**To:** Mechanical design
**Subject:** Kick-off, tethered pipe inspection crawler

Contractors who survey large sewers and culverts want a wheeled inspection crawler with a camera. We build to order for single customers, about 60 a year, and many of them will add an instrument of their own. Works cost should stay near €15,000 without the reel, and tooling below €10,000 in all.

What it must do:

- **Pipes:** round, 600 to 1,200 mm bore. In every size the camera's axis stays within a tenth of the bore from the pipe's centre, set from the surface.
- **Access:** lowered by rope through a 600 mm manhole. It lands with up to 750 N, and the camera must not take the blow. Two people carry it, so 40 kg at most.
- **Picture:** the whole wall all round, and 120° to either side of straight ahead. At least 1,000 lm. The operator also sees behind when reversing.
- **Head:** carries 1 kg of added instruments, and withstands a hand leaning on it with 100 N when it is raised.
- **Travel:** 0.2 m/s, pulling 150 N of tether at a friction of 0.6. The belly clears 40 mm stones, and soft silt must not bog it down.
- **Water:** IP68 at 10 m depth. A leak must show at the surface before it does harm.
- **Locating:** found from the street with 33 kHz receivers.
- **Recovery:** with the power gone, the reel drags it back with up to 650 N.
- **Upkeep:** wear in the drive is taken up with hand tools, without lifting a lid or cover.

It plugs into our existing reel: twelve cores, isolated 120 V DC at up to 5 A, earth, RS-485 with its common, and one pair each for two videos and the sonde. The tether's plug has an M26 x 1.5 sleeve and a towing eye. The crawler may draw 450 W.

---

## What the pipe and the manhole fix

I start with outer tyres 200 mm across and 392 mm over both sides. In a round pipe they bear on their shoulders, 190 mm from the middle and 5 mm up. The pipe's centre then lies 5 + √(300² − 190²) = 237 mm above the wheels' plane in a 600 mm pipe, and 574 mm in a 1,200 mm pipe. The camera's axis must reach 177–297 mm for one and 454–694 mm for the other.

Other load cases, with an estimated mass of 30 kg:

- Tyre slip: 0.6 x 30 x 9.81 = 177 N in all.
- Worst wheel torque: the whole weight on one side, 177 N x 0.1 m = 17.7 N m.
- Reel 650 N, landing 750 N, hand 100 N.

## Choices of layout

| Question | Options | Outcome |
|---|---|---|
| Camera height | Fixed mast | No single height serves both pipes |
| | Single arm with a levelling motor | One more sealed, powered axis |
| | **Parallelogram** | Keeps the head level with one actuator |
| Wheel drive | A motor at each wheel | Four motors, gearboxes and clutches |
| | **A motor for each side, chain to the front** | Half the drive sets; chosen for cost |
| Power lost | Self-locking gear | Locked tyres slide and plough into every step |
| | **Clutch that opens unpowered** | Wheels roll; the reel's force is left for steps |
| Hull | Die casting | The tool alone would break the tooling limit |
| | Welded box | Heat distorts long sealing faces |
| | **Milled billet** | Only drilling jigs, flat seal faces |

## Getting the head up and down

Four 310 mm bars swing through 65°. The camera's axis goes from 197 + 30 = 227 mm to 197 + 310 sin 65° + 30 = 508 mm. The front pivots lie 25 mm below the rear ones, so the folded bars have no dead point.

The front bars sit on a sealed rock shaft. Its 46 mm crank reaches down into the hull, where a 1,000 N self-locking actuator pulls it. The travel is 49.4 mm of the 50 available, which takes 14 s. The smallest lever is 38 mm, at full height. Two 5 mm cross pins hold the crank. A 150 N gas spring pushes on the same crank, so the greatest torque is 1,150 N x 46 mm = 53 N m. Each pin section then carries 53 / 0.015 / 2 = 1,770 N, or 90 MPa.

## Wheels for pipe and silt

Each station has an outer 200 mm tyre and an inner 166 mm one. The inner tyre hangs 17 mm clear, so it carries only when the outer one sinks. The 20 mm stub axle runs in two 6004 bearings. With the whole weight on one wheel, bending at the outer bearing is 294 N x 65 mm / 785 mm³ = 24 MPa.

The motors are 164 mm long and the hull is 92 mm wide inside, so they lie lengthwise and drive through 2:1 bevel gears. An 8 mm pitch chain on 18-tooth sprockets drives the front axle. If that wheel takes all the torque, the chain pulls 18 / 0.023 = 780 N, against a breaking load of about 4,400 N. A shoe between two guides tensions it, and its screw is reached through the cover's top edge under a sealed cap.

The chain is 138 x 8 = 1,104 mm long and is replaced once it has worn by 1.5%, or 17 mm. The shoe's 40 mm screw alone takes up only 8 mm, and then a link would have to come out, with the cover off. So two 50 mm screws must go out with each crawler, one for each side, to be swapped in from outside. They can press the upper run 35 mm down, which leaves 2.7 mm to the lower one. From the middle to each guide's end the chain's way then measures 72.5 mm instead of 62, which takes up 2 x 10.5 = 21 mm. A new chain needs 3 mm, so 18 mm are left for wear. Reversing pulls on this run, and 780 N in it puts 2 x 780 x sin 36° = 920 N on the screw: 73 MPa under its 4 mm tip, where acetal crushes at about 100. It creeps well below that, so the shoe needs a steel pad under the screw.

## Does each axis have enough?

| Axis | Needs | Has |
|---|---|---|
| Wheels, per side | 7.5 N m for the 150 N pull; 17.7 N m to slip the tyres with the whole weight on one side | 18 N m at the current limit; 9 N m at gearbox and clutch, rated 12 |
| Lift | 16 N m for the folded head (estimate) + 3 for 1 kg | 39 N m folded, plus 5.7 from a gas spring |
| Head roll | seal drag, to be measured | 0.3 x 56/16 = 1.05 N m |
| Head swing | O-ring drag, to be measured | 0.3 x 64/16 = 1.2 N m |

At full height a hand on the head adds 100 N x 131 mm = 13 N m to the 8 from head and instruments, within the lift's 38. Just off the rest it adds 31 to 19, which makes 50 N m against 45. The actuator would have to hold about 1,120 N there, so its maker must confirm that static load, or a stronger one must go in.

## A head that looks everywhere

The fork rolls without end on a hollow spindle, with a slip ring for its wires. The shell swings 135° each way. Its motor sits inside and walks round a fixed gear, so it needs no shaft through the wall besides the two pivots. The two lamps stand behind the camera and throw no direct light into the lens when it looks ahead. A ring of LEDs lights the near field. The locating sonde sits in a plastic block, since metal all round would shut in its field.

## Keeping water out and knowing about it

Hull and head are filled with nitrogen, and each has a pressure sensor. Every axle has two seals back to back, one against water and one against gas, with a V-ring outside for grit. At 10 m the weakest panel is the chain cover's 3 mm floor, 56 mm wide: 0.5 x 0.1 x (56/3)² = 17 MPa.

## Pieces at 60 a year

| Pieces | Material | Process, and what it asks |
|---|---|---|
| Hull, lid, chain covers, rear plate, fork | 6061-T6 | Milled, anodised; 13 mm corners in the 75 mm deep hull let a stout cutter in |
| Hubs, rim halves, camera tube, nose | 6061-T6 | Turned; bearing seat and spigot in one chucking where they must agree |
| Axles, cartridges, rock shaft, spindle | 316 | Turned; the shafts' seal tracks ground and chromed, with run-outs for the wheel at shoulders |
| Lift bars, boom, roll plate, carrier | 6061-T6 | Laser-cut; working holes reamed, milled or drilled |
| Cradle, tow plate, tow lug, guard feet | 304 | Laser-cut; cradle bent, the others welded |
| Guard | 304 | Bent from 12 mm rod |
| Ballast | S235 | Laser-cut, galvanised |
| Head gears | Brass | Turned, hobbed |
| Chain guides, shoes, sonde block | Acetal | Milled |
| Inner tyre | NBR | Moulded onto its hub, the one mould for a made piece |
| Boards | FR4 | Etched, reflowed |

Bought: outer tyres, motors, clutches, bevel gears, chain, sprockets, actuator, gas spring, bearings, seals, converters, cameras, sonde and connectors. One chain cover fits both sides.

## Wires, tether and pull

A bridle runs from the deck's tow lug to the eye on the tether's plug. The pigtail's lead hangs in a slack loop, so the bridle comes taut first. The 120 V circuit has its own board, and two isolating converters supply 48 V and 12 V.

Folding shortens the telescopic side stays by about 135 mm. The right lamp lead is therefore tied only to the stay's tube and collar, never to the sliding rod, with a free bow at each end.

## Building and servicing it

1. Axles go into cartridges, and cartridges, sprockets and chains onto the covers.
2. The motor and pinion block is lowered onto dowels in the hull. The covers follow, with the crown wheels passing through the walls.
3. Converters, boards and rear plate go in.
4. The lift's base and actuator are built on the lid, whose leads have loops so that they plug in with the lid held up.
5. Bars, head, lamps and wheels follow, then guard, ballast and tether. Four bolts free an outer wheel.

## Check against the brief

| Target | Verdict |
|---|---|
| Camera near the centre | Met: 10 mm low at 600, 66 mm low at 1,200 |
| 600 mm manhole | Met folded: about a 465 mm circle with the lamp lead's loop. Raised, it needs about 630 mm and doesn't pass, so the target is missed if the power fails with the head up |
| Landing, 750 N | Straight on, met by calculation: the hoop reaches 25 mm past the folded camera when it looks ahead, and 18 mm when it is turned; 375 N x 42 mm / 170 mm³ = 93 MPa. A slanting landing also bends the hoop's legs and is to be tested |
| 40 kg | About 30 kg estimated; to be weighed |
| View | Angles met: endless roll, 135° each way, rear camera. Whether the head's motors overcome the seals' drag is to be tested |
| 1,000 lm | 2 x 650 lm expected; to be tested |
| 1 kg on the head, 100 N hand | Lift's torque, on the estimated head mass: met for 1 kg (19 of 45 N m) and for the hand at full height (21 of 38). Not shown for the hand just off the rest, until the actuator's static load is known; bars, pivots and head to be load-tested |
| 0.2 m/s | Met: 23.5 rpm gives 0.25 m/s |
| 150 N pull | 177 N if the mass is 30 kg; to be tested |
| 40 mm stones | Met: 52 mm under the belly |
| Silt | To be tested |
| IP68 at 10 m, leak warning | To be tested |
| 33 kHz locating | To be tested: the metal boom lies 10 mm above the sonde |
| 650 N recovery | Lug net section 650 / 54 = 12 MPa; weld, screws and bridle to be proof-pulled |
| Upkeep | Missed as drawn: with its 40 mm screw the shoe takes up 8 mm of chain wear from outside, and the chain is replaced at 17 mm. The 50 mm screw brings this to 18 mm; it and the shoe's steel pad must be added before release. Only a new chain needs the cover off. Opening the cap means refilling the hull |
| Reel, 450 W | Met: 144 W for the motors and at most 100 W at 12 V, before losses; the pigtail's receptacle has twelve pins and the M26 x 1.5 thread |
| Cost and tooling | Not costed; both sums must be worked out before release. Served by two drive sets, no casting dies, bought outer tyres and shared covers |

Trade-offs I accept, and points still open:

- There is no mechanical wheel brake. Without power the crawler rolls freely, and only the tether holds it on a slope. Two rubber wheel chocks therefore go out with it, to hold it in the street whenever the tether is slack or off.
- The lift's screw locks itself, so a head that is up when the power fails stays up. The reel can still drag the crawler back, but it can't leave by a 600 mm manhole until the lift has power again. So that nobody has to climb down to it, the hull needs, before release, a reserve supply that folds the head at the operator's command, but never while the stop button at the surface is latched. It must feed the control board until that command comes and then the lift for its 14 s; its size and place are to be worked out.
- The head's axes have no brakes.
- The tether may pull only about 15° above or 35° beside the crawler's axis, so hoisting needs the separate rope on the tow lug.
- The pigtail's slack lead hangs to 34 mm above the floor and will drag over stones. This stays open: the loop needs an elastic tie that holds it more than 40 mm up and still lets the bridle come taut first.
- Looking back, the camera sees the lamps' glare.
- Crank and rock shaft are reamed together and must be replaced as a pair.

The model doesn't yet include the reserve supply that folds the head, the 50 mm shoe screws and their steel pads, the slack lead's tie or the wheel chocks.

design.py (build123d, millimetres) builds the pieces and their assembly, and ends with product, the parts list, where each made piece names the folder of its shop programs. Its other words: bodies: what moves as one, the first standing still; joins: how the copies of a body hold; joints: a tree, each at 0 in the pose drawn; loops: pins that close a linkage; couples: gears, screws, belts and cables; rolls: how it runs on the floor; cables: drawn only; order: each copy with the way it comes from, and how far; show: about six seconds of the product at work; along: threaded on before the wire is fixed; yearly: how many are made in a year; spec: the ratings, loads, sizes and flows of such a product; drives: what moves each axis; tools: tool points with their payload; tolerances: datums, sizes and fits that matter, by piece. Part 1 of 5:

FILE: design.py
"""Tethered pipe inspection crawler: four twin wheels, a parallelogram lift, a roll and swing camera and two lamps."""
import math

from build123d import *

# x points to the right, y forward, z up; the origin lies on the floor under the rear axle.
# Names ending in _X are distances from the middle plane.

# ---- Threads and seals
# Screws are stainless and go in with medium threadlocker; presses through a sealed wall go in with sealing compound.
PITCH = {1.6: 0.35, 2: 0.4, 2.5: 0.45, 3: 0.5, 4: 0.7, 5: 0.8, 6: 1, 8: 1.25, 12: 1.75}
CLEAR = {1.6: 1.8, 2: 2.4, 2.5: 2.9, 3: 3.4, 4: 4.5, 5: 5.5, 6: 6.6, 8: 8.4}  # clearance holes
CAP_HEAD = {1.6: 3, 2: 3.8, 2.5: 4.5, 3: 5.5, 4: 7, 5: 8.5, 6: 10, 8: 13}  # ISO 4762
HEX_KEY = {1.6: 1.5, 2: 1.5, 2.5: 2, 3: 2.5, 4: 3, 5: 4, 6: 5, 8: 6}
GROOVE = {1.5: (2.1, 1.15), 2: (2.7, 1.55), 2.5: (3.3, 1.9)}  # width and depth for each O-ring cord
LEAD_IN, TIGHT = 0.5, 0.02  # chamfer at seats and shaft ends; how much a seat is under its bearing or dowel
SEAL_W, WIPER_W = 7, 6  # pressure-rated shaft seals in DIN 3760 sizes; a VA-20 or VA-25 V-ring as fitted
CHROME = 0.025  # each seal track is drawn as plunge-ground; so much hard chrome a side, polished to Ra 0.4, brings it to size
RELIEF = 1.2  # the grinding wheel's run-out at a shoulder
SIDES = (-1, 1)  # left, right

# ---- Hull, lid and covers
AXLE_Z, WHEELBASE = 100, 478.5  # 1.5 short of 60 pitches, so that a new chain goes on slack
HULL_X, HULL_H, OVERHANG = 59, 84, 52
HULL_L = WHEELBASE + 2 * OVERHANG
MID_Y, HULL_TOP, HULL_BOTTOM = WHEELBASE / 2, AXLE_Z + HULL_H / 2, AXLE_Z - HULL_H / 2
BAY_X, BAY_L, BAY_R, FLOOR_T = 46, HULL_L - 32, 13, 9  # the room inside
FLOOR_Z = HULL_BOTTOM + FLOOR_T
LEDGE_Y, LEDGE_X, LEDGE_H = 412, 30, 3  # the boards' standoffs screw into a ledge in the nose
LAND = 2.7  # from a room's edge to the middle of its O-ring
WALL_POCKETS, WALL_POCKET_H, WALL_POCKET_T = ((112, 205), (275, 450)), 48, 6
AXLE_HOLE, CROWN_HOLE = 32, 63  # the crown wheel goes in on its axle
LID_T, LID_WEB, LID_POCKET_X, LID_POCKET_Y = 10, 6, 34, (56, 510)
DECK_Z = HULL_TOP + LID_T
LID_SCREW_X, END_SCREW_X, END_SCREW_Y = 54.5, 19, HULL_L / 2 - 6
LID_SCREW_PITCH = 67.5  # along each side
TAIL_Y, FRONT_Y = MID_Y - END_SCREW_Y, WHEELBASE + OVERHANG
LID_SCREWS = [(s * LID_SCREW_X, MID_Y + LID_SCREW_PITCH * k) for s in SIDES for k in range(-4, 5)] + [(s * END_SCREW_X, MID_Y + e * END_SCREW_Y) for s in SIDES for e in SIDES]
LID_DOWELS = [(s * LID_SCREW_X, MID_Y - s * 156) for s in SIDES]
COVER_T, CASE_R, CASE_T, COVER_RIM = 15, 28, 11, 36.5  # the chain case inside a cover
COVER_SCREWS = [(u, s * COVER_RIM) for u in (-186, -62, 62, 186) for s in SIDES] + [(e * 280, s * 27) for e in SIDES for s in SIDES]
COVER_DOWELS = [(u, COVER_RIM) for u in (-92, 120)]
COVER_X = HULL_X + COVER_T
REAR_W, REAR_H, REAR_T, REAR_RISE = 2 * HULL_X, 90, 8, 5
REAR_SCREWS = [(s * 44, v) for s in SIDES for v in (-26, 0, 26)]
REAR_RING, TETHER_AT, VALVE_AT = 66, (0, 8), (20, -16)
PLUG_SEAT, PLUG_L, JUNCTION_L, TETHER_EYE = REAR_T + 6, 170, 72, (24, 46)  # the eye of the tether's end: above its axis, and along it
SLACK_D, SLACK_R, SLACK_ANGLE, RECEPTACLE_L = 12, 72, 58, 36  # the pigtail's lead hangs in a loop, so that the bridle comes taut first
RECEPTACLE_AT = JUNCTION_L + 4 * SLACK_R * math.sin(math.radians(SLACK_ANGLE))
PIGTAIL_END = RECEPTACLE_AT + RECEPTACLE_L
TOW_Y, TOW_W, TOW_L, TOW_T = -24, 60, 30, 5
TOW_SCREWS = [(s * 23, e * 9) for s in SIDES for e in SIDES]
TOW_LUG_T, TOW_LUG_R, TOW_EYE, TOW_EYE_D, TOW_TAB = 6, 8, (-13, 8), 7, 12  # the eye: y and z from the middle of the plate's top; the bridle's loop runs through it
GUARD_D, GUARD_X, GUARD_L, GUARD_Z = 12, 42, 195, 88  # it reaches past the folded camera
GUARD_LEG = GUARD_L - GUARD_X - GUARD_D / 2
GUARD_FOOT, GUARD_FOOT_T, GUARD_SCREW_Z = (24, 50), 5, 17
BALLAST_L, BALLAST_T = 200, 6
BALLAST_SCREWS = [(s * 52, e * 80) for s in SIDES for e in SIDES]
EARTH_AT, TERMINAL_T = (-14, -20), 0.8  # on the floor
LOOM_X, LOOM_D, CLIP_ARM = 50, 18, 16.5
CLIP_SCREWS = [(s * (LOOM_X - CLIP_ARM), TAIL_Y) for s in SIDES]

# ---- Wheel station
AXLE_D, KEY = 20, 6
CROWN_X, SPROCKET_X, SPROCKET_L, CHAIN_X = 35.5, 49.9, 16, 64.5
BEARING_X, BEARING_D, BEARING_W = (76, 96), 42, 12  # two 6004
SEAL_X, SEAL_D, WIPER_RING_T = (110, 117), 35, 1
AXLE_SEAT, AXLE_TRACK = AXLE_D + 0.01, AXLE_D - 0.03 - 2 * CHROME  # ground, for the bearings and under the seals
WIPER_X = SEAL_X[1] + SEAL_W + WIPER_RING_T  # the face that the V-ring's lip runs on; the hub's circlip backs the ring
CARTRIDGE_X, CARTRIDGE_L, SPIGOT_D, FLANGE_D, FLANGE_T, FLANGE_PCD = HULL_X + CASE_T, 56, 48, 80, 5, 70
INNER_X, INNER_D, INNER_W, INNER_RIBS = 106, 166, 48, 6
HUB_D, HUB_WALL, WEB_X, WEB_T, PILOT_D, WHEEL_PCD = 118, 3, WIPER_X + WIPER_W + 1.3, 9, 40, 60
AXLE_END_X = WEB_X + 21.5
TYRE_X, TYRE_D, TYRE_W, TREAD_ROWS, TREAD_DEPTH = 167, 200, 58, 60, 2.5
RIM_D, RIM_LIP_D, RIM_HALF, RIM_WEB, RIM_WALL = 100, 114, 22, 4, 3
SPACER_D, SPACER_X = 76, WEB_X + WEB_T
SPACER_L = TYRE_X - RIM_WEB - SPACER_X
HUB_KEY_X, REAR_KEY_X, FRONT_KEY_X = (WEB_X + 1.5, WEB_X + 19.5), (36.5, 64.5), (51, 65)

# ---- Drive train
CHAIN_PITCH, CHAIN_ROLLER, CHAIN_PLATE, SPROCKET_TEETH = 8, 5, 7.1, 18  # 05B-1
CHAIN_R = CHAIN_PITCH / 2 / math.sin(math.pi / SPROCKET_TEETH)
# Two guides carry both runs of each chain and keep them apart. Between them a shoe presses the upper run down by 13 to 25 mm,
# which takes up 3 to 11 mm: a whole pitch, which a cranked link then takes out. Its screw is set from outside.
GUIDE_AT, GUIDE_L, GUIDE_R, GUIDE_SPAN, GUIDE_WEB, GUIDE_LIP, GUIDE_BACK = 102, 188, 18, 80, 2, 2.5, CASE_T + 1
GUIDE_BOSS_D, GUIDE_BOSS_X, GUIDE_SCREW_X = 10, 6, 3  # from the hull's wall to the top of a boss and to its screw's head
CHAIN_BEND = GUIDE_R + CHAIN_PLATE / 2 + 0.4  # the pins' path round a guide's end and round the shoe
GUIDE_Z = CHAIN_R - CHAIN_BEND
GUIDE_SCREWS = [(s * GUIDE_AT + e * GUIDE_SPAN / 2, GUIDE_Z) for s in SIDES for e in SIDES]
SHOE_H, SHOE_TONGUE, SHOE_SLOPE = 10, 28, 13.2  # a new chain leaves the guides at this angle
CHAIN_KNEE = GUIDE_AT - GUIDE_SPAN / 2 - CHAIN_BEND * math.tan(math.radians(SHOE_SLOPE / 2))
CHAIN_DIP = CHAIN_R - CHAIN_KNEE * math.tan(math.radians(SHOE_SLOPE))
SHOE_TOP = CHAIN_DIP + CHAIN_BEND / math.cos(math.radians(SHOE_SLOPE)) - GUIDE_R + SHOE_H
ADJUSTER_X, ADJUSTER_L, ADJUSTER_CAP_D, ADJUSTER_CAP_L, BONDED_SEAL_T = 7, 40, 11, 28, 1  # M6, through the cover's top edge
BEVEL_MODULE, PINION_TEETH, CROWN_TEETH, BEVEL_FACE = 1.5, 20, 40, 10
MOTOR_X, PINION_Y, PINION_D, PINION_KEY = 23, 22, 12, 4
PINION_KEYS_Y, PINION_END_Y = ((25, 37), (57.5, 69.5)), 73
BLOCK_Y, BLOCK_T, BLOCK_SCREW_Z, PINION_BEARING = 40, 19, 21, (12, 32, 15.9)
CLUTCH_Y, CLUTCH_D, CLUTCH_EAR = 74, 40, 25
CLUTCH_HUB_Y, CLUTCH_HUB_L, CLUTCH_STROKE = BLOCK_Y + PINION_BEARING[2], 15, 1.4  # the teeth are 1 high, so they stand 0.4 apart when it is open
MOTOR_SHAFT_L, MOTOR_FLAT_AT = 24, 4  # from the gearbox's face
PLATE_Y, PLATE_T, GEARBOX_PCD, GEARBOX_BOSS = 94, 8, 36, 25
BLOCK_SCREWS = [(y, s * BLOCK_SCREW_Z) for y in (BLOCK_Y + BLOCK_T / 2, PLATE_Y + PLATE_T / 2) for s in SIDES]
BLOCK_DOWELS = [(s * 28, BLOCK_Y + BLOCK_T / 2) for s in SIDES]  # in the floor

# ---- Electrics in the hull
BRICK_W, BRICK_T = 58, 12.7
BIG_BRICK, SMALL_BRICK = (299, 61), (354, 37)  # middle and length along y
RESISTOR_AT, RESISTOR_T = (0, 381), 5  # the brake resistor on the floor
BOARD_Y, BOARD_W, BOARD_L, BOARD_T, BOARD_LIFT, BOARD_GAP = 466, 86, 90, 1.6, 6, 18
BOARD_HOLES = [(s * 37, e * 37) for s in SIDES for e in SIDES]
BOARD_Z = [FLOOR_Z + LEDGE_H + BOARD_LIFT + k * (BOARD_GAP + BOARD_T) for k in range(3)]
# Side-entry sockets by their x along each board's rear edge, and top-entry ones on the control board by x and y
POWER_PLUGS = {"tether": -24, "12 V converter": 8, "48 V converter": 22}
DRIVE_PLUGS = {"left motor": -23, "48 V": -7, "brake resistor": 7, "right motor": 23}
CONTROL_PLUGS = {"12 V": -23, "lift actuator": 22}
TOP_PLUGS = {"left clutch": (-36, -26), "right clutch": (-36, -18), "left lamp": (-36, -10), "head": (-34, -2), "tether bus": (-26, 39),
             "right lamp": (36, -26), "rear camera": (34, -18), "tether video": (36, -10)}
DECK_SOCKETS = [(-22, 122), (22, 122), (-14, 152), (22, 152)]  # left lamp, rear camera, head, right lamp
REAR_CAMERA_Y, REAR_CAMERA_Z, REAR_CAMERA_D, REAR_CAMERA_L, REAR_CAMERA_RING = -22, 189, 36, 64, 41
STAND_Y, STAND_D, STAND_T, STAND_SCREW_X = 26, 50, 12, 31

# ---- Lift
BAR_L, BAR_W, BAR_T, BAR_X, LIFT = 310, 20, 6, 38.1, 65
REAR_PIVOT, FRONT_PIVOT = (80, 197), (230, 172)  # y, z
CHEEK_X = 37  # the faces that the bars swing past
CROSS_AT, FRONT_CROSS_AT, ROD_AT, CROSS_W, CROSS_T, CROSS_PITCH, CROSS_ROD_D = 147, 168, 182, 18, 8, 9, 8
BUSH_D, PIVOT_D, SHOULDER_L = 12, 10, 8
SHAFT_D, SQUARE, CRANK_L, CRANK_W, CRANK_GAP, CRANK_PIN_X = 15, 11, 46, 24.6, 16.6, 4
SHAFT_TRACK = SHAFT_D - 0.03 - 2 * CHROME
CRANK_ANGLE = -90 - LIFT / 2  # from the bars: the crank hangs straight down at half lift
BASE_L, BASE_H, WELL_X, WELL_L, BASE_RING = 92, 37, 13.4, 72, (62, 82, 10)
BASE_SCREWS = [(s * 22, e * 26) for s in SIDES for e in SIDES]
BASE_DOWELS = [(s * 22, s * 15) for s in SIDES]
ACTUATOR_EYE, SPRING_EYE, CLEVIS_D = (410, 128), (74, 128), 6  # y, z
LUG_W, LUG_L, LUG_T, LUG_SCREW_X, LUG_GAP = 52, 24, 12, 20, 6.6
LUG_TOP = DECK_Z - LID_WEB
LUG_SCREWS = [(s * LUG_SCREW_X, y) for y in (SPRING_EYE[0], ACTUATOR_EYE[0]) for s in SIDES]
POST_R, POST_BASE, POST_EAR = 12, 14, 14
REST_GAP = 4.5  # under the folded lift; the actuator's clevis is set so that its end switch trips within the first 2.5
REST_H = FRONT_PIVOT[1] - CROSS_T / 2 - REST_GAP - DECK_Z


def swung(start, length, angle):
    return start[0] + length * math.cos(math.radians(angle)), start[1] + length * math.sin(math.radians(angle))


REAR_TOP, FRONT_TOP = swung(REAR_PIVOT, BAR_L, LIFT), swung(FRONT_PIVOT, BAR_L, LIFT)
CRANK_PIN = swung(FRONT_PIVOT, CRANK_L, LIFT + CRANK_ANGLE)

# ---- Cradle and camera: y from the rear top pivot, z from the camera's axis
AXIS_RISE = 30
HEAD_Y, HEAD_Z = REAR_TOP[0], REAR_TOP[1] + AXIS_RISE
SPAN, DROP = FRONT_PIVOT[0] - REAR_PIVOT[0], REAR_PIVOT[1] - FRONT_PIVOT[1]
CRADLE_T, CRADLE_Y, CRADLE_FLOOR, CRADLE_TOP, CRADLE_WINDOW = 2.5, (-20, 165), -42, -8, (100, 36, 12)
SADDLE_T, SADDLE_SCREW_X, EAR_X, CLAMP_Z, SLIT = 16, 12, 14, 38, 3.2
SADDLE_HOLES = [(s * 28, -37.5) for s in SIDES]  # for cable ties
TUBE_D, TUBE_BORE, TUBE_Y, TUBE_SCREW_IN = 60, 54, (-22, 183), 5
CAP_D, CAP_T, CAP_SPIGOT, CAP_SOCKET_Z = 72, 8, 16, 12
CAP_Y, TEST_PORT = TUBE_Y[0] - CAP_T, (-18, -8)
HEAD_BOARD_D, HEAD_BOARD_HOLE_X, HEAD_BOARD_GAP, HEAD_BOARD_NOTCH = 50, 19, 15, (10, 6)
HEAD_PLUGS = {"12 V and bus": (-11, 13.5), "video": (13, 13.5), "roll motor": (14.5, -10.5), "home switch": (-15, -9), "slip ring": (0, -17.5)}  # on that board
NOSE_Y, ROLL_BEARING_Y, ROLL_BEARING = (146, 188), (150, 164), (20, 32, 7)  # two 6804
ROLL_SEAL_Y, ROLL_SEAL_D, RETAINER_D, RETAINER_T, RETAINER_PCD = NOSE_Y[1] - 2 * SEAL_W, 25, 52, 2, 44  # two 25 x 35 x 7 seals, back to back
ROLL_TRACK, ROLL_LEAD_IN = ROLL_SEAL_D - 2 * CHROME, 22.4  # the seals' track, and the small end of its 20 degree cone to DIN 3760
SPINDLE_Y, SPINDLE_FLANGE_Y, SPINDLE_FLANGE_D = 131.5, NOSE_Y[1] + RETAINER_T + WIPER_W, 42
FORK_Y, SWING_Y, FORK_PCD = SPINDLE_FLANGE_Y + 4, 270, 33
HEAD_MODULE, HEAD_BACKLASH, HEAD_PINION, ROLL_TEETH, SWING_TEETH, GEAR_W = 0.5, 0.04, 16, 56, 64, 5
ROLL_MOTOR_R, SWING_MOTOR_R = (HEAD_MODULE * (HEAD_PINION + teeth) / 2 for teeth in (ROLL_TEETH, SWING_TEETH))
ROLL_PLATE_Y, ROLL_PLATE_D, ROLL_POST_R, SMALL_PLATE_T = 128, 52, 21.5, 3
SMALL_MOTOR_BOSS, SMALL_MOTOR_HOLE, SLIP_RING_HOLE, SLIP_RING_STUB, HOME_AT = 10, 6.5, 10, (5, 10), (0, -11)
GEAR_SEAT_D, ROLL_GEAR_Z, ROLL_KEY_Z = 16, 2.3, (4.5, 16.5)  # along the spindle
ROLL_HUB_D = 22  # it turns inside the nose circlip's lugs, which leave 22.9
THRUST_D, THRUST_T = 13.5, 1  # PTFE washers between shell and trunnions
FORK_BASE, FORK_R, FORK_X, DUCT_L, DUCT_R, DUCT_T, FORK_COVER_T, COVER_DISH = 20, 22.5, (36, 48), 52, 12.5, 5, 8, 6
FORK_SCREWS = [(y, s * 19) for y in (-62, 0) for s in SIDES]
HARNESS_D, HARNESS_R, WIRE_BORE, WIRE_TRUNNION_X = 3.2, 10, 7, 25  # the camera's twelve wires, their least bend and their way through the left trunnion
WIRE_BUSH_BORE, WIRE_BUSH_L = 6, 19  # it lines that way and stands 0.5 proud where the harness twists
CAMERA_SOCKET, CAMERA_SOCKET_AT = (5.5, 8, 5), (-2, -12.5)  # on the camera block's left side: its size, and y and z
SHELL_R, SHELL_X, SHELL_END_T, SHELL_BORE, SHELL_WALL_X, SHELL_PCD = 37, 35, 4, 60, 26.5, 67
SWING_BEARING, SWING, STOP_R = (10, 19, 5), 135, 16  # two 6800
TRUNNION_X, TRUNNION_SQUARE, TRUNNION_SEAT, TRUNNION_FLANGE_D, TRUNNION_FLANGE_T, TRUNNION_PCD = 19.3, 7, 14, 24, 2, 19
CARRIER_X, CARRIER_D, GEAR_HUB_D = 15.5, 56, 14
CARRIER_SCREWS = [(y, s * z) for y, z in ((8, 22), (-17, 17)) for s in SIDES]
CARRIER_DOWELS = [(-5, s * 23) for s in SIDES]
DOWEL_SLOT_W, DOWEL_SLOT_L = 3 + TIGHT, 4  # for the second dowel in the roll plate and in the carrier
CAMERA_Y, CAMERA_H, CAMERA_SCREWS, LENS_D = (-11, 22), 30, [(8, s * 11) for s in SIDES], 14
RING_Y, RING_HOLE_X, RING_BOARD_T, HOOD_D, HOOD_L = 31, 11.4, 0.8, 16, 9  # the LED ring lies on a ledge behind the window
WINDOW_D, WINDOW_T, APERTURE, BEZEL_D, BEZEL_PCD, BEZEL_T = 36, 2, 30, 48, 42, 2

# ---- Lamps, sonde block and stays
LAMP_X, LAMP_RISE, POD_Y = 54, 35, -149
POD_D, POD_TAIL_D, POD_CONE, POD_BARREL, POD_L, POD_THREAD = 48, 22, 46, 70, 79, 44
POD_FLOOR, POD_BORE, POD_SCREW_AT, POD_SCREW_Z, POD_PIVOT_AT = 75.5, 35, 52, 6, 20
GLASS_D, GLASS_T, LAMP_BOARD_D, LAMP_BOARD_T, LAMP_PAD_T, LAMP_HOLE_X = 42, 3, 33, 0.8, 0.5, 12.5
SONDE_W, SONDE_H, SONDE_Y, SONDE_R, NECK_X, NECK_H, NECK_Y = 55, 32, (-119, -75), 6, 32.5, 20, (-107, -83)
BOOM_W, BOOM_T, BOOM_SCREW_X, BOOM_SCREW_Y = 28, 6, 8, (-108, -86)
SADDLE_TOP = LAMP_RISE + SONDE_H / 2
STAY_X, STAY_FOOT, STAY_OFFSET, STAY_LUG_T = 73, (25, 151), 7.5, 6
STAY_TOP = (HEAD_Y + POD_Y + POD_PIVOT_AT, HEAD_Z + LAMP_RISE)
STAY_REACH = math.sqrt(math.dist(STAY_FOOT, STAY_TOP) ** 2 - STAY_OFFSET**2)
STAY_LEAN = math.degrees(math.atan2(STAY_TOP[0] - STAY_FOOT[0], STAY_TOP[1] - STAY_FOOT[1]) - math.atan2(STAY_OFFSET, STAY_REACH))
STAY_TUBE_D, STAY_TUBE_BORE, STAY_TUBE_AT, STAY_TUBE_L = 6, 4, 8, 238
STAY_ROD_D, STAY_ROD_L, STAY_ROD_OVER, COLLAR_D, COLLAR_L, COLLAR_SEAT = 3.5, 270, 38, 12, 13, 8
COLLAR_AT = STAY_TUBE_AT + STAY_TUBE_L - COLLAR_SEAT
BRACKET_T, BRACKET_FOOT, BRACKET_SCREW_Y = 10, 5, 12
BRACKET_X = STAY_X - STAY_LUG_T / 2 - BRACKET_T / 2


# ======== Places and features

WAYS = {"+Z": (0, 0, 0), "-Z": (180, 0, 0), "+X": (0, 90, 0), "-X": (0, -90, 0), "+Y": (-90, 0, 0), "-Y": (90, 0, 0)}
ON_FACE = (Align.CENTER, Align.CENTER, Align.MIN)


def at(x, y, z, way="+Z", turn=0):
    """A place whose z axis points along way."""
    return Pos(x, y, z) * Rot(*WAYS[way]) * Rot(0, 0, turn)


def side(s, x, y, z):
    """A place at x from the middle on side s, with its z axis pointing outward and its y axis up."""
    return Location(Plane(origin=(s * x, y, z), x_dir=(0, s, 0), z_dir=(s, 0, 0)))


def circle(diameter, count, start=0):
    return [swung((0, 0), diameter / 2, start + 360 * k / count) for k in range(count)]


def radial(radius, z, angle):
    """A place on a cylinder about Z, pointing outward."""
    return Rot(0, 0, angle) * at(radius, 0, z, "+X")


def turned(profile):
    """A body of revolution about Z from its corners (diameter, z)."""
    with BuildPart() as part:
        with BuildSketch(Plane.XZ):
            Polygon(*[(d / 2, z) for d, z in profile], align=None)
        revolve(axis=Axis.Z)
    return part.part


def sleeve(outside, bore, length, edge=0.3):
    """The profile of a plain ring with broken edges."""
    return [(bore + 2 * edge, 0), (outside - 2 * edge, 0), (outside, edge), (outside, length - edge), (outside - 2 * edge, length),
            (bore + 2 * edge, length), (bore, length - edge), (bore, edge)]


def sink(places, *profile):
    """Cuts a round hole with the corners (diameter, depth) into the face at each place."""
    tool = turned([(0, 0), *[(d, -depth) for d, depth in profile], (0, -profile[-1][1])])
    with Locations(*places):
        add(tool, mode=Mode.SUBTRACT)


def drill(places, d, depth):
    sink(places, (d, 0), (d, depth))


def tapped(m, reach):
    """The corners of a blind thread for a screw that enters by reach: the tap and then the drill go further."""
    thread = round(reach + 1.5 * PITCH[m] + 0.05, 1)
    return [(m, 0), (m, thread), (m - PITCH[m], thread), (m - PITCH[m], round(thread + 1.6 * PITCH[m] + 0.05, 1))]


def tap(places, m, reach):
    sink(places, *tapped(m, reach))


def counterbore(places, m, depth, head):
    sink(places, (CAP_HEAD[m] + 0.6, 0), (CAP_HEAD[m] + 0.6, head), (CLEAR[m], head), (CLEAR[m], depth))


def countersink(places, m, depth):
    sink(places, (2.24 * m, 0), (CLEAR[m], (2.24 * m - CLEAR[m]) / 2), (CLEAR[m], depth))


def seat(places, d, depth, *beyond):
    """A reamed or bored hole with its lead-in."""
    sink(places, (d + 2 * LEAD_IN, 0), (d, LEAD_IN), (d, depth), *beyond)


def dowel_hole(places, d, depth):
    pilot = round(d - 0.21, 1)
    seat(places, d, depth, (pilot, depth), (pilot, depth + 0.6))


def loop(w, h, r):
    """A rounded rectangle; where r is half its height, a slot or a circle."""
    with BuildSketch() as sketch:
        if 2 * r < min(w, h):
            RectangleRounded(w, h, r)
        elif w > h:
            SlotOverall(w, h)
        else:
            Circle(r)
    return sketch.sketch


def grown(w, h, r):
    """A loop's outline, as a function of how far it is moved outward."""
    return lambda by: loop(w + 2 * by, h + 2 * by, r + by)


def ring_groove(places, outline, cord):
    """A face groove for an O-ring whose middle line is outline(0)."""
    width, depth = GROOVE[cord]
    for place in places:
        extrude(place * (outline(width / 2) - outline(-width / 2)), amount=depth, dir=-Plane(place).z_dir, mode=Mode.SUBTRACT)


def keyseat(start, end, shaft, key):
    """A DIN 6885 seat on the +y side of a shaft along Z."""
    depth = {4: 2.5, 6: 3.5}[key]
    floor = Plane(origin=(0, shaft / 2 - depth, (start + end) / 2), x_dir=(0, 0, 1), z_dir=(0, 1, 0))
    extrude(floor * loop(end - start, key, key / 2), amount=key, dir=floor.z_dir, mode=Mode.SUBTRACT)


def keyway(bore, key):
    """A DIN 6885 keyway on the +y side of a bore along Z."""
    Box(key, bore / 2 + {4: 1.8, 6: 2.8}[key], 200, align=(Align.CENTER, Align.MIN, Align.CENTER), mode=Mode.SUBTRACT)


def flank(module, teeth, radius, backlash):
    """Half the angle that a 20 degree involute tooth spans at radius."""
    base = module * teeth / 2 * math.cos(math.radians(20))
    involute = [math.tan(a) - a for a in (math.radians(20), math.acos(min(base / radius, 1)))]
    return math.degrees((math.pi / 2 - backlash / module) / teeth + involute[0] - involute[1])


def tooth_gap(module, teeth, backlash):
    """The gap between two teeth, on the +x side of a wheel."""
    pitch = module * teeth / 2
    root, tip = pitch - 1.25 * module, pitch + 1.1 * module
    start = max(root + 0.1 * module, pitch * math.cos(math.radians(20)))
    upper = [swung((0, 0), r, 180 / teeth - flank(module, teeth, r, backlash)) for r in (root, start, (start + tip) / 2, tip)]
    lower = [(x, -y) for x, y in upper]
    with BuildSketch() as gap:
        with BuildLine():
            Polyline(lower[1], lower[0], upper[0], upper[1])
            ThreePointArc(*upper[1:])
            Polyline(upper[3], (tip + module, 0), lower[3])
            ThreePointArc(*lower[1:])
        make_face()
    return gap.sketch


def cut_teeth(teeth, start, width):
    """Spur teeth of the head's module about Z, with a tooth on +x."""
    gaps = [Rot(0, 0, (k + 0.5) * 360 / teeth) * Pos(0, 0, start) * tooth_gap(HEAD_MODULE, teeth, HEAD_BACKLASH) for k in range(teeth)]
    extrude([gap.face() for gap in gaps], amount=width, dir=(0, 0, 1), mode=Mode.SUBTRACT)


# ======== Hull

def brick_holes(brick):
    y, length = brick
    return [(s * (BRICK_W / 2 - 5), y + e * (length / 2 - 5)) for s in SIDES for e in SIDES]


LID_RING = grown(2 * (BAY_X + LAND), BAY_L + 2 * LAND, BAY_R + LAND)
DUCT_RING = grown(DUCT_L + 2 * (DUCT_R + LAND), 2 * (DUCT_R + LAND), DUCT_R + LAND)


def case_ring(by):
    """The chain case's O-ring, which swells round the crown wheel's hole."""
    with BuildSketch() as outline:
        Rectangle(WHEELBASE, 2 * (CASE_R + LAND + by))
        with Locations(*[(e * MID_Y, 0) for e in SIDES]):
            Circle(CROWN_HOLE / 2 + LAND + by)
        fillet([v for v in outline.vertices() if abs(v.X) < MID_Y - 1], 20 - by)
    return outline.sketch


def make_hull():
    """A tub milled from one billet; its origin is the middle of the rear axle."""
    top, floor, rear = HULL_H / 2, FLOOR_Z - AXLE_Z, MID_Y - BAY_L / 2
    with BuildPart() as hull:
        with Locations((0, MID_Y, 0)):
            Box(2 * HULL_X, HULL_L, HULL_H)
        with BuildSketch(Plane.XY.offset(floor + LEDGE_H)):
            with Locations((0, MID_Y)):
                RectangleRounded(2 * BAY_X, BAY_L, BAY_R)
        extrude(amount=HULL_H, mode=Mode.SUBTRACT)
        with BuildSketch(Plane.XY.offset(floor)):
            with Locations((0, (rear + LEDGE_Y) / 2)):
                RectangleRounded(2 * BAY_X, LEDGE_Y - rear, BAY_R)
            with Locations((0, MID_Y)):
                RectangleRounded(2 * LEDGE_X, BAY_L, BAY_R)
        extrude(amount=LEDGE_H, mode=Mode.SUBTRACT)
        with BuildSketch(Plane.YZ.offset(HULL_X - WALL_POCKET_T), Plane.YZ.offset(-HULL_X)):
            for start, end in WALL_POCKETS:
                with Locations(((start + end) / 2, 0)):
                    RectangleRounded(end - start, WALL_POCKET_H, BAY_R)
        extrude(amount=WALL_POCKET_T, mode=Mode.SUBTRACT)
        ring_groove([Pos(0, MID_Y, top)], LID_RING, 2.5)
        tap([at(x, y, top) for x, y in LID_SCREWS + CLIP_SCREWS], 4, 10)
        dowel_hole([at(x, y, top) for x, y in LID_DOWELS], 5 - TIGHT, 8)
        tap([at(x, y, floor) for x, y in [*brick_holes(BIG_BRICK), *brick_holes(SMALL_BRICK), RESISTOR_AT]], 3, 5.3)
        dowel_hole([at(x, y, floor) for x, y in BLOCK_DOWELS], 5 - TIGHT, 5)
        tap([at(*EARTH_AT, floor)], 4, 4.7)
        tap([at(x, BOARD_Y + y, floor + LEDGE_H) for x, y in BOARD_HOLES], 3, 6)
        tap([at(x, MID_Y + y, -top, "-Z") for x, y in BALLAST_SCREWS], 5, 10)
        tap([at(s * GUARD_X, FRONT_Y, GUARD_Z - AXLE_Z + e * GUARD_SCREW_Z, "+Y") for s in SIDES for e in SIDES], 5, 11)
        walls = [side(s, HULL_X, MID_Y, 0) for s in SIDES]
        for y, d in ((0, CROWN_HOLE), (WHEELBASE, AXLE_HOLE)):
            drill([side(s, HULL_X, y, 0) for s in SIDES], d, HULL_X - BAY_X + 4)
        tap([wall * Pos(u, v) for wall in walls for u, v in COVER_SCREWS], 4, 7)
        dowel_hole([wall * Pos(u, v) for wall in walls for u, v in COVER_DOWELS], 5 - TIGHT, 6)
        counterbore([side(s, HULL_X, y, z) for s in SIDES for y, z in BLOCK_SCREWS], 4, HULL_X - BAY_X, 4.5)
        tail = at(0, -OVERHANG, 0, "-Y")
        tap([tail * Pos(spot) for spot in REAR_SCREWS], 5, 8)
        drill([tail * Pos(TETHER_AT)], 24, rear + OVERHANG)  # the tether's wires
        drill([tail * Pos(VALVE_AT)], 8, rear + OVERHANG)  # nitrogen
    return hull.part


def make_lid():
    """Its origin lies on the underside, above the rear axle."""
    with BuildPart() as lid:
        with Locations((0, MID_Y, 0)):
            Box(2 * HULL_X, HULL_L, LID_T, align=ON_FACE)
        chamfer(lid.edges().group_by(Axis.Z)[-1], LEAD_IN)
        with BuildSketch():
            with Locations((0, sum(LID_POCKET_Y) / 2)):
                RectangleRounded(2 * LID_POCKET_X, LID_POCKET_Y[1] - LID_POCKET_Y[0], BAY_R)
        extrude(amount=LID_T - LID_WEB, mode=Mode.SUBTRACT)
        with BuildSketch():  # the crank's way
            with Locations((0, FRONT_PIVOT[0])):
                RectangleRounded(2 * WELL_X, WELL_L, 6)
        extrude(amount=LID_T, mode=Mode.SUBTRACT)
        drill([at(x, y, LID_T) for x, y in LID_SCREWS + CLIP_SCREWS], CLEAR[4], LID_T)
        tap([at(x, TOW_Y + y, LID_T) for x, y in TOW_SCREWS], 4, 5)
        drill([at(x, y, LID_T) for x, y in DECK_SOCKETS], 16, LID_T)  # M16 x 1.5 for M12 panel sockets
        drill([at(x, FRONT_PIVOT[0] + y, LID_T) for x, y in BASE_SCREWS], CLEAR[5], LID_T)
        seat([at(x, FRONT_PIVOT[0] + y, LID_T) for x, y in BASE_DOWELS], 5 - TIGHT, LID_T)
        sink([at(x, y, LID_T) for x, y in LUG_SCREWS], (11.5, 0), (11.5, GROOVE[2][1]), (CLEAR[5], GROOVE[2][1]), (CLEAR[5], LID_T))
        tap([at(s * STAND_SCREW_X, STAND_Y, LID_T) for s in SIDES], 4, 5)
        dowel_hole([at(x, y, 0, "-Z") for x, y in LID_DOWELS], 5.05, 5)
    return lid.part


def make_chain_cover():
    """Lies on the hull's side with z outward; the same piece fits left and right."""
    axles = [Pos(e * MID_Y, 0, COVER_T) for e in SIDES]
    with BuildPart() as cover:
        with BuildSketch():
            RectangleRounded(HULL_L, HULL_H, 6)
        extrude(amount=COVER_T)
        chamfer(cover.edges().group_by(Axis.Z)[-1], 1)
        with BuildSketch():
            SlotCenterToCenter(WHEELBASE, 2 * CASE_R)
            with Locations(*[(e * (MID_Y - FLANGE_PCD / 2), 0) for e in SIDES]):
                Circle(4, mode=Mode.SUBTRACT)  # a boss for the cartridge's inner screw
        extrude(amount=CASE_T, mode=Mode.SUBTRACT)
        with BuildSketch():  # the guides' seat
            RectangleRounded(2 * GUIDE_AT + GUIDE_L + 1, 2 * CASE_R, 5)
        extrude(amount=GUIDE_BACK, mode=Mode.SUBTRACT)
        with BuildSketch(Plane.XY.offset(GUIDE_BOSS_X)):
            with Locations(*GUIDE_SCREWS):
                Circle(GUIDE_BOSS_D / 2)
        extrude(amount=GUIDE_BACK - GUIDE_BOSS_X)
        tap([at(u, v, GUIDE_BOSS_X, "-Z") for u, v in GUIDE_SCREWS], 4, 5)
        drill([at(0, HULL_H / 2, ADJUSTER_X, "+Y")], 6, HULL_H / 2 - CASE_R)  # M6 for the shoe's screw
        ring_groove([at(0, 0, 0, "-Z")], case_ring, 2.5)
        seat(axles, SPIGOT_D, COVER_T - CASE_T)
        ring_groove(axles, grown(SPIGOT_D + 8, SPIGOT_D + 8, SPIGOT_D / 2 + 4), 2)
        tap([axle * Pos(spot) for axle in axles for spot in circle(FLANGE_PCD, 4)], 4, 7)
        counterbore([at(u, v, COVER_T) for u, v in COVER_SCREWS], 4, COVER_T, 6)
        dowel_hole([at(u, v, 0, "-Z") for u, v in COVER_DOWELS], 5.05, 7)
        tap([at(e * (MID_Y - STAY_FOOT[0]) + s * BRACKET_SCREW_Y, HULL_H / 2, BRACKET_X - HULL_X, "+Y") for e in SIDES for s in SIDES], 4, 7)
    return cover.part


def make_rear_plate():
    """Its origin lies on the hull's rear face at axle height, with z to the rear."""
    with BuildPart() as plate:
        with BuildSketch():
            with Locations((0, REAR_RISE)):
                RectangleRounded(REAR_W, REAR_H, 6)
        extrude(amount=REAR_T)
        chamfer(plate.edges().group_by(Axis.Z)[-1], 1)
        ring_groove([at(0, 0, 0, "-Z")], grown(REAR_RING + 2.5, REAR_RING + 2.5, (REAR_RING + 2.5) / 2), 2.5)
        drill([at(x, y, REAR_T) for x, y in REAR_SCREWS], CLEAR[5], REAR_T)
        drill([at(*TETHER_AT, REAR_T)], 20, REAR_T)  # M20 x 1.5 for the bulkhead connector
        drill([at(*VALVE_AT, REAR_T)], 10, REAR_T)  # M10 x 1 for the fill valve
    return plate.part


def make_tow_plate():
    with BuildPart() as plate:
        with BuildSketch():
            RectangleRounded(TOW_W, TOW_L, 3)
            Rectangle(TOW_LUG_T + 0.2, TOW_TAB + 0.2, mode=Mode.SUBTRACT)
            with Locations(*TOW_SCREWS):
                Circle(CLEAR[4] / 2, mode=Mode.SUBTRACT)
        extrude(amount=TOW_T)
    return plate.part


def make_tow_lug():
    """TIG-welded into the tow plate. It stays under the rear camera's view; x points forward and y up."""
    (back, rise), toe = TOW_EYE, TOW_L / 2 - 5
    with BuildPart() as lug:
        with BuildSketch() as outline:
            Polygon((back - TOW_LUG_R, 0), (toe, 0), (toe, 3), (back + TOW_LUG_R / 2, rise + TOW_LUG_R), (back - TOW_LUG_R, rise + TOW_LUG_R), align=None)
            fillet([v for v in outline.vertices() if v.X < 0], TOW_LUG_R - 0.5)
            Rectangle(TOW_TAB, TOW_T - 1, align=(Align.CENTER, Align.MAX))
            with Locations(TOW_EYE):
                Circle(TOW_EYE_D / 2, mode=Mode.SUBTRACT)
        extrude(amount=TOW_LUG_T)
    return lug.part


def make_guard():
    """The crawler hangs nose down on its rope, lands on this hoop and tips onto its wheels; it is the front grip too"""
    with BuildPart() as guard:
        with BuildLine() as middle:
            Line((-GUARD_X, 0), (-GUARD_X, GUARD_LEG))
            ThreePointArc((-GUARD_X, GUARD_LEG), (0, GUARD_LEG + GUARD_X), (GUARD_X, GUARD_LEG))
            Line((GUARD_X, GUARD_LEG), (GUARD_X, 0))
        with BuildSketch(Plane.XZ):
            with Locations((-GUARD_X, 0)):
                Circle(GUARD_D / 2)
        sweep(path=middle.wire())
    return guard.part


def make_guard_foot():
    """TIG-welded onto a leg of the guard"""
    with BuildPart() as foot:
        with BuildSketch():
            RectangleRounded(*GUARD_FOOT, 6)
            Circle(GUARD_D / 2 + 0.1, mode=Mode.SUBTRACT)
            with Locations(*[(0, e * GUARD_SCREW_Z) for e in SIDES]):
                Circle(CLEAR[5] / 2, mode=Mode.SUBTRACT)
        extrude(amount=GUARD_FOOT_T)
    return foot.part


def make_ballast():
    """A skid under the belly that lowers the centre of mass; its zinc coat protects the hull. z points down."""
    with BuildPart() as plate:
        with BuildSketch():
            RectangleRounded(2 * HULL_X, BALLAST_L, 8)
        extrude(amount=BALLAST_T)
        countersink([at(x, y, BALLAST_T) for x, y in BALLAST_SCREWS], 5, BALLAST_T)
    return plate.part


def make_camera_stand():
    """A ring on a foot, about the rear camera's axis; y is up."""
    foot = DECK_Z - REAR_CAMERA_Z
    with BuildPart() as stand:
        with BuildSketch() as outline:
            Circle(STAND_D / 2)
            with Locations((0, foot)):
                Rectangle(2 * STAND_SCREW_X + 12, 5, align=(Align.CENTER, Align.MIN))
                Rectangle(STAND_D - 20, -foot, align=(Align.CENTER, Align.MIN))
            fillet([v for v in outline.vertices() if abs(abs(v.X) - STAND_D / 2 + 10) < 0.01], 3.5)
        extrude(amount=STAND_T / 2, both=True)
        seat([at(0, 0, STAND_T / 2)], REAR_CAMERA_D + 0.05, STAND_T)
        drill([at(s * STAND_SCREW_X, foot, 0, "-Y") for s in SIDES], CLEAR[4], 5)
        drill([at(0, STAND_D / 2, 0, "+Y")], 4, STAND_D / 2)  # M4 set screw
    return stand.part


# ======== Wheel station: all pieces about Z, which points outward

def cartridge_profile():
    flange, end = COVER_X - CARTRIDGE_X, CARTRIDGE_L
    clip, stop, seals = BEARING_X[0] - CARTRIDGE_X, BEARING_X[1] + BEARING_W - CARTRIDGE_X, SEAL_X[0] - CARTRIDGE_X
    spigot, bore = SPIGOT_D - 0.04, BEARING_D  # H7: the outer rings slide in, and only the turning inner rings are tight
    return [(BEARING_D + 1, 0), (spigot - 1, 0), (spigot, 0.5), (spigot, flange), (FLANGE_D - 1, flange), (FLANGE_D, flange + 0.5),
            (FLANGE_D, flange + FLANGE_T - 0.5), (FLANGE_D - 1, flange + FLANGE_T), (50, flange + FLANGE_T), (50, seals), (44, seals + 3), (44, end - 0.5), (43, end),
            (SEAL_D + 1, end), (SEAL_D, end - 1), (SEAL_D, seals), (31, seals), (31, stop), (bore, stop), (bore, clip),
            (44.5, clip), (44.5, clip - 1.85), (bore, clip - 1.85), (bore, 0.5)]  # groove for a DIN 472 42 circlip


def make_cartridge():
    """Holds two 6004 bearings and two shaft seals back to back, the outer one open to the water and the inner one to the nitrogen"""
    with BuildPart() as cartridge:
        add(turned(cartridge_profile()))
        drill([at(x, y, COVER_X - CARTRIDGE_X + FLANGE_T) for x, y in circle(FLANGE_PCD, 4)], CLEAR[4], FLANGE_T)
    return cartridge.part


def axle_profile(clip, stock=0):
    """Runs inward from the outer end at z = 0; clip is the face of its inner DIN 471 20 circlip. stock: what is left on the diameters that are ground.
    The seals go on by the end's lead-in, over a thin sleeve that covers keyseat and groove."""
    slide, tight, relief = AXLE_D - 0.03, AXLE_SEAT + stock, AXLE_D - 0.5
    track, inner, outer = tight if stock else AXLE_TRACK, BEARING_X[0] + BEARING_W, BEARING_X[1]
    steps = [(0, clip - 1), (4, clip - 3), (slide - 1, clip - 3), (slide, clip - 2.5), (slide, clip - 1.3), (19, clip - 1.3), (19, clip), (slide, clip),
             (slide, BEARING_X[0] - 1), (tight, BEARING_X[0]), (tight, inner - RELIEF), (relief, inner - RELIEF), (relief, inner), (25, inner),
             (25, outer), (relief, outer), (relief, outer + RELIEF), (tight, outer + RELIEF), (tight, outer + BEARING_W), (track, outer + BEARING_W + 1),
             (track, WIPER_X), (slide, WIPER_X + 1), (slide, WEB_X - 1.3), (19, WEB_X - 1.3), (19, WEB_X), (slide, WEB_X),
             (slide, AXLE_END_X - 2), (17.7, AXLE_END_X), (0, AXLE_END_X)]
    return [(d, x - AXLE_END_X) for d, x in steps]


def axle(clip, key):
    with BuildPart() as shaft:
        add(turned(axle_profile(clip)))
        for start, end in (key, HUB_KEY_X):
            keyseat(start - AXLE_END_X, end - AXLE_END_X, AXLE_D, KEY)
        tap([at(0, 0, 0)], 8, 14)
    return shaft.part


def make_rear_axle():
    return axle(CROWN_X, REAR_KEY_X)


def make_front_axle():
    return axle(SPROCKET_X, FRONT_KEY_X)


CARTRIDGE_SPACER = sleeve(BEARING_D - 0.1, 37, BEARING_X[1] - BEARING_X[0] - BEARING_W)  # between the outer rings


def make_cartridge_spacer():
    return turned(CARTRIDGE_SPACER)


AXLE_SLEEVE = sleeve(26, AXLE_D + 0.1, BEARING_X[0] - SPROCKET_X - SPROCKET_L)  # skimmed on the bench, to the crown wheel's distance from the cover's face


def make_axle_sleeve():
    return turned(AXLE_SLEEVE)


def hub_profile():
    """z = 0 is the middle of the inner tyre. The washer seats on the axle's end, so the bolt's pull spares the circlip."""
    edge, web, face, end = -INNER_W / 2, WEB_X - INNER_X, SPACER_X - INNER_X, TYRE_X + RIM_WEB - INNER_X
    washer, pilot, inside = AXLE_END_X - 0.1 - INNER_X, PILOT_D - 0.05, HUB_D - 2 * HUB_WALL
    return [(inside + 1, edge), (HUB_D, edge), (HUB_D, web + 4), (HUB_D - 2, web + 5), (SPACER_D + 8, web + 5), (SPACER_D, face), (pilot, face),
            (pilot, end - 1), (pilot - 2, end), (27, end), (26, end - 0.5), (26, washer), (AXLE_D, washer), (AXLE_D, web + 0.3), (AXLE_D + 0.6, web),
            (inside - 4, web), (inside, web - 2), (inside, edge + 0.5)]

def make_inner_hub():
    with BuildPart() as hub:
        add(turned(hub_profile()))
        keyway(AXLE_D, KEY)
        drill([at(x, y, SPACER_X - INNER_X) for x, y in circle(WHEEL_PCD, 4, 45)], 6, WEB_T)  # M6
    return hub.part


def inner_tyre_section():
    """Radius along x, width along y: a round crown with plain ribs."""
    base, top, half = HUB_D / 2, INNER_D / 2, INNER_W / 2
    with BuildSketch() as section:
        with BuildLine():
            Polyline((top - 17, half - 0.3), (base, half), (base, -half), (top - 17, 0.3 - half))
            ThreePointArc((top - 17, 0.3 - half), (top - 7.5, 3.5 - half), (top - 2, 12 - half))
            ThreePointArc((top - 2, 12 - half), (top, 0), (top - 2, half - 12))
            ThreePointArc((top - 2, half - 12), (top - 7.5, half - 3.5), (top - 17, half - 0.3))
        make_face()
        for k in range(INNER_RIBS - 1):
            y = 7 * (k + 1 - INNER_RIBS / 2)
            floor = top - 1.8 - y * y / 65
            Polygon((floor, y - 0.5), (floor + 4, y - 1.1), (floor + 4, y + 1.1), (floor, y + 0.5), align=None, mode=Mode.SUBTRACT)
        fillet([v for v in section.vertices() if v.X > top - 1.2 - v.Y ** 2 / 65 and abs(v.Y) < half - 8 and abs(abs(v.Y) - half + 12) > 0.1], 0.6)
    return section.sketch


def make_inner_tyre():
    with BuildPart() as tyre:
        with BuildSketch(Plane.XZ):
            add(inner_tyre_section())
        revolve(axis=Axis.Z)
    return tyre.part


WHEEL_SPACER = sleeve(SPACER_D, PILOT_D, SPACER_L, LEAD_IN)
RIM_HALF_PROFILE = [(PILOT_D + 1, 0), (RIM_D - 2, 0), (RIM_D, 1), (RIM_D, RIM_HALF), (RIM_LIP_D - 1, RIM_HALF), (RIM_LIP_D, RIM_HALF + 0.5),
                    (RIM_LIP_D, RIM_HALF + RIM_WALL - 1), (RIM_LIP_D - 2, RIM_HALF + RIM_WALL), (RIM_D - 2 * RIM_WALL + 4, RIM_HALF + RIM_WALL),
                    (RIM_D - 2 * RIM_WALL, RIM_HALF + RIM_WALL - 2), (RIM_D - 2 * RIM_WALL, RIM_WEB + 2), (RIM_D - 2 * RIM_WALL - 4, RIM_WEB),
                    (PILOT_D + 1, RIM_WEB), (PILOT_D, RIM_WEB - 0.5), (PILOT_D, 0.5)]


def make_wheel_spacer():
    with BuildPart() as spacer:
        add(turned(WHEEL_SPACER))
        drill([at(x, y, SPACER_L) for x, y in circle(WHEEL_PCD, 4, 45)], CLEAR[6], SPACER_L)
    return spacer.part


def make_rim_half():
    with BuildPart() as rim:
        add(turned(RIM_HALF_PROFILE))
        drill([at(x, y, RIM_WEB) for x, y in circle(WHEEL_PCD, 4, 45)], CLEAR[6], RIM_WEB)
    return rim.part


def tyre_carcass(under):
    """The outer tyre without its pattern, with the crown lowered by under; the bead is stretched over the rim."""
    top, half, bead, lip = TYRE_D / 2 - under, TYRE_W / 2, RIM_D / 2 - 1.2, RIM_LIP_D / 2 + 1
    shoulder, wall = (top - 5, half - 6 - under / 3), (TYRE_D / 2 - 24, half)
    with BuildPart() as carcass:
        with BuildSketch(Plane.XZ):
            with BuildLine():
                Polyline((lip, RIM_HALF), (bead, RIM_HALF), (bead, -RIM_HALF), (lip, -RIM_HALF))
                for s in SIDES:
                    ThreePointArc((lip, s * RIM_HALF), (lip + 8, s * (half - 1.8)), (wall[0], s * wall[1]))
                    TangentArc((wall[0], s * wall[1]), (shoulder[0], s * shoulder[1]), tangent=(1, 0))
                ThreePointArc((shoulder[0], -shoulder[1]), (top, 0), shoulder)
            make_face()
        revolve(axis=Axis.Z)
    return carcass.part


def make_outer_tyre():
    """Five staggered lanes of chevron blocks."""
    lane, block, sweep_back = 9.4, 7.4, 2.6
    skin = tyre_carcass(0)
    with BuildPart() as tyre:
        add(tyre_carcass(TREAD_DEPTH))
        blocks = []
        for k in range(-2, 3):
            low, high = (k - 0.5) * lane + 0.6 - 4 * (k == -2), (k + 0.5) * lane - 0.6 + 4 * (k == 2)
            with BuildSketch(Plane.YZ.offset(TYRE_D / 2 - 11), mode=Mode.PRIVATE) as chevron:
                Polygon((-block / 2, low), (block / 2, low), (block / 2 + sweep_back, k * lane), (block / 2, high), (-block / 2, high), (sweep_back - block / 2, k * lane), align=None)
            one = extrude(chevron.sketch, amount=12, dir=(1, 0, 0), mode=Mode.PRIVATE) & skin
            blocks += [one.solid().rotate(Axis.Z, (row + k % 2 / 2) * 360 / TREAD_ROWS, transform=True) for row in range(TREAD_ROWS)]
        add(blocks, clean=False)
    return tyre.part


# ======== Drive train

def make_chain_guide():
    """The upper run lies on its island and the lower one on its lip; its origin lies on the hull's wall, level with the axles"""
    half, face, web = CASE_R - 0.1, 0.5, GUIDE_BACK - GUIDE_WEB
    bosses = [at(e * GUIDE_SPAN / 2, GUIDE_Z, GUIDE_BACK) for e in SIDES]
    with BuildPart() as guide:
        with BuildSketch(Plane.XY.offset(web)):
            RectangleRounded(GUIDE_L, 2 * half, 5)
        extrude(amount=GUIDE_WEB)
        with BuildSketch(Plane.XY.offset(face)):
            with Locations((0, GUIDE_Z)):
                SlotCenterToCenter(GUIDE_SPAN, 2 * GUIDE_R)
            with Locations((0, -half)):
                Trapezoid(GUIDE_L - 12, GUIDE_LIP, 30, align=(Align.CENTER, Align.MIN))
        extrude(amount=web - face)
        drill(bosses, GUIDE_BOSS_D + 0.1, GUIDE_BACK - GUIDE_BOSS_X)
        sink([at(e * GUIDE_SPAN / 2, GUIDE_Z, face, "-Z") for e in SIDES], (8.5, 0), (8.5, GUIDE_SCREW_X - face), (CLEAR[4], GUIDE_SCREW_X - face), (CLEAR[4], GUIDE_BOSS_X))
    return guide.part


def make_chain_shoe():
    """Its tongue slides between the guides' webs, behind the chain; its origin lies on the hull's wall, level with the screw's tip"""
    face, web = 0.5, GUIDE_BACK - GUIDE_WEB - 0.1
    with BuildPart() as shoe:
        with BuildSketch(Plane.XY.offset(face)) as outline:
            with Locations((0, GUIDE_R - SHOE_H)):
                Circle(GUIDE_R)
            Rectangle(2 * GUIDE_R, GUIDE_R * 2, align=(Align.CENTER, Align.MIN), mode=Mode.SUBTRACT)
            fillet(outline.vertices().group_by(Axis.Y)[-1], 1.5)
        extrude(amount=web - face)
        with BuildSketch(Plane.XY.offset(web)):
            RectangleRounded(2 * GUIDE_AT - GUIDE_L - 0.2, SHOE_TONGUE, 2, align=(Align.CENTER, Align.MAX))
        extrude(amount=GUIDE_WEB)
    return shoe.part


ADJUSTER_CAP = [(0, 0), (ADJUSTER_CAP_D - 0.6, 0), (ADJUSTER_CAP_D, 0.3), (ADJUSTER_CAP_D, ADJUSTER_CAP_L - 1), (ADJUSTER_CAP_D - 2, ADJUSTER_CAP_L), (0, ADJUSTER_CAP_L)]


def make_adjuster_cap():
    """A closed lock nut: it locks the shoe's screw and, on a bonded seal, shuts its thread. Its flats stand above the lid"""
    with BuildPart() as cap:
        add(turned(ADJUSTER_CAP))
        tap([at(0, 0, 0, "-Z")], 6, 21)
        with BuildSketch(Plane.XY.offset(ADJUSTER_CAP_L)):
            Circle(ADJUSTER_CAP_D)
            Rectangle(9, 2 * ADJUSTER_CAP_D, mode=Mode.SUBTRACT)
        extrude(amount=-8, mode=Mode.SUBTRACT)
    return cap.part


def bulkhead(thickness, top):
    """A wall across the hull that stands on its floor, with a notch for the wires; z points to the rear from its front face."""
    floor = FLOOR_Z - AXLE_Z
    with BuildPart() as wall:
        with BuildSketch() as outline:
            with Locations((0, floor)):
                Rectangle(2 * BAY_X - 0.1, top - floor, align=(Align.CENTER, Align.MIN))
                chamfer(outline.vertices(), 1)
                RectangleRounded(20, 22, 5, mode=Mode.SUBTRACT)
        extrude(amount=thickness)
        tap([at(s * (BAY_X - 0.05), e * BLOCK_SCREW_Z, thickness / 2, "+X" if s > 0 else "-X") for s in SIDES for e in SIDES], 4, 7.5)
    return wall.part


def make_bearing_block():
    bore, width = PINION_BEARING[1:]
    with BuildPart() as block:
        add(bulkhead(BLOCK_T, 27))
        seat([at(s * MOTOR_X, 0, BLOCK_T) for s in SIDES], bore - TIGHT, width, (28, width), (28, BLOCK_T))
        tap([at(0, 0, BLOCK_T)], 5, 9)
        dowel_hole([at(x, FLOOR_Z - AXLE_Z, BLOCK_T / 2, "-Y") for x, y in BLOCK_DOWELS], 5.05, 8)
    return block.part
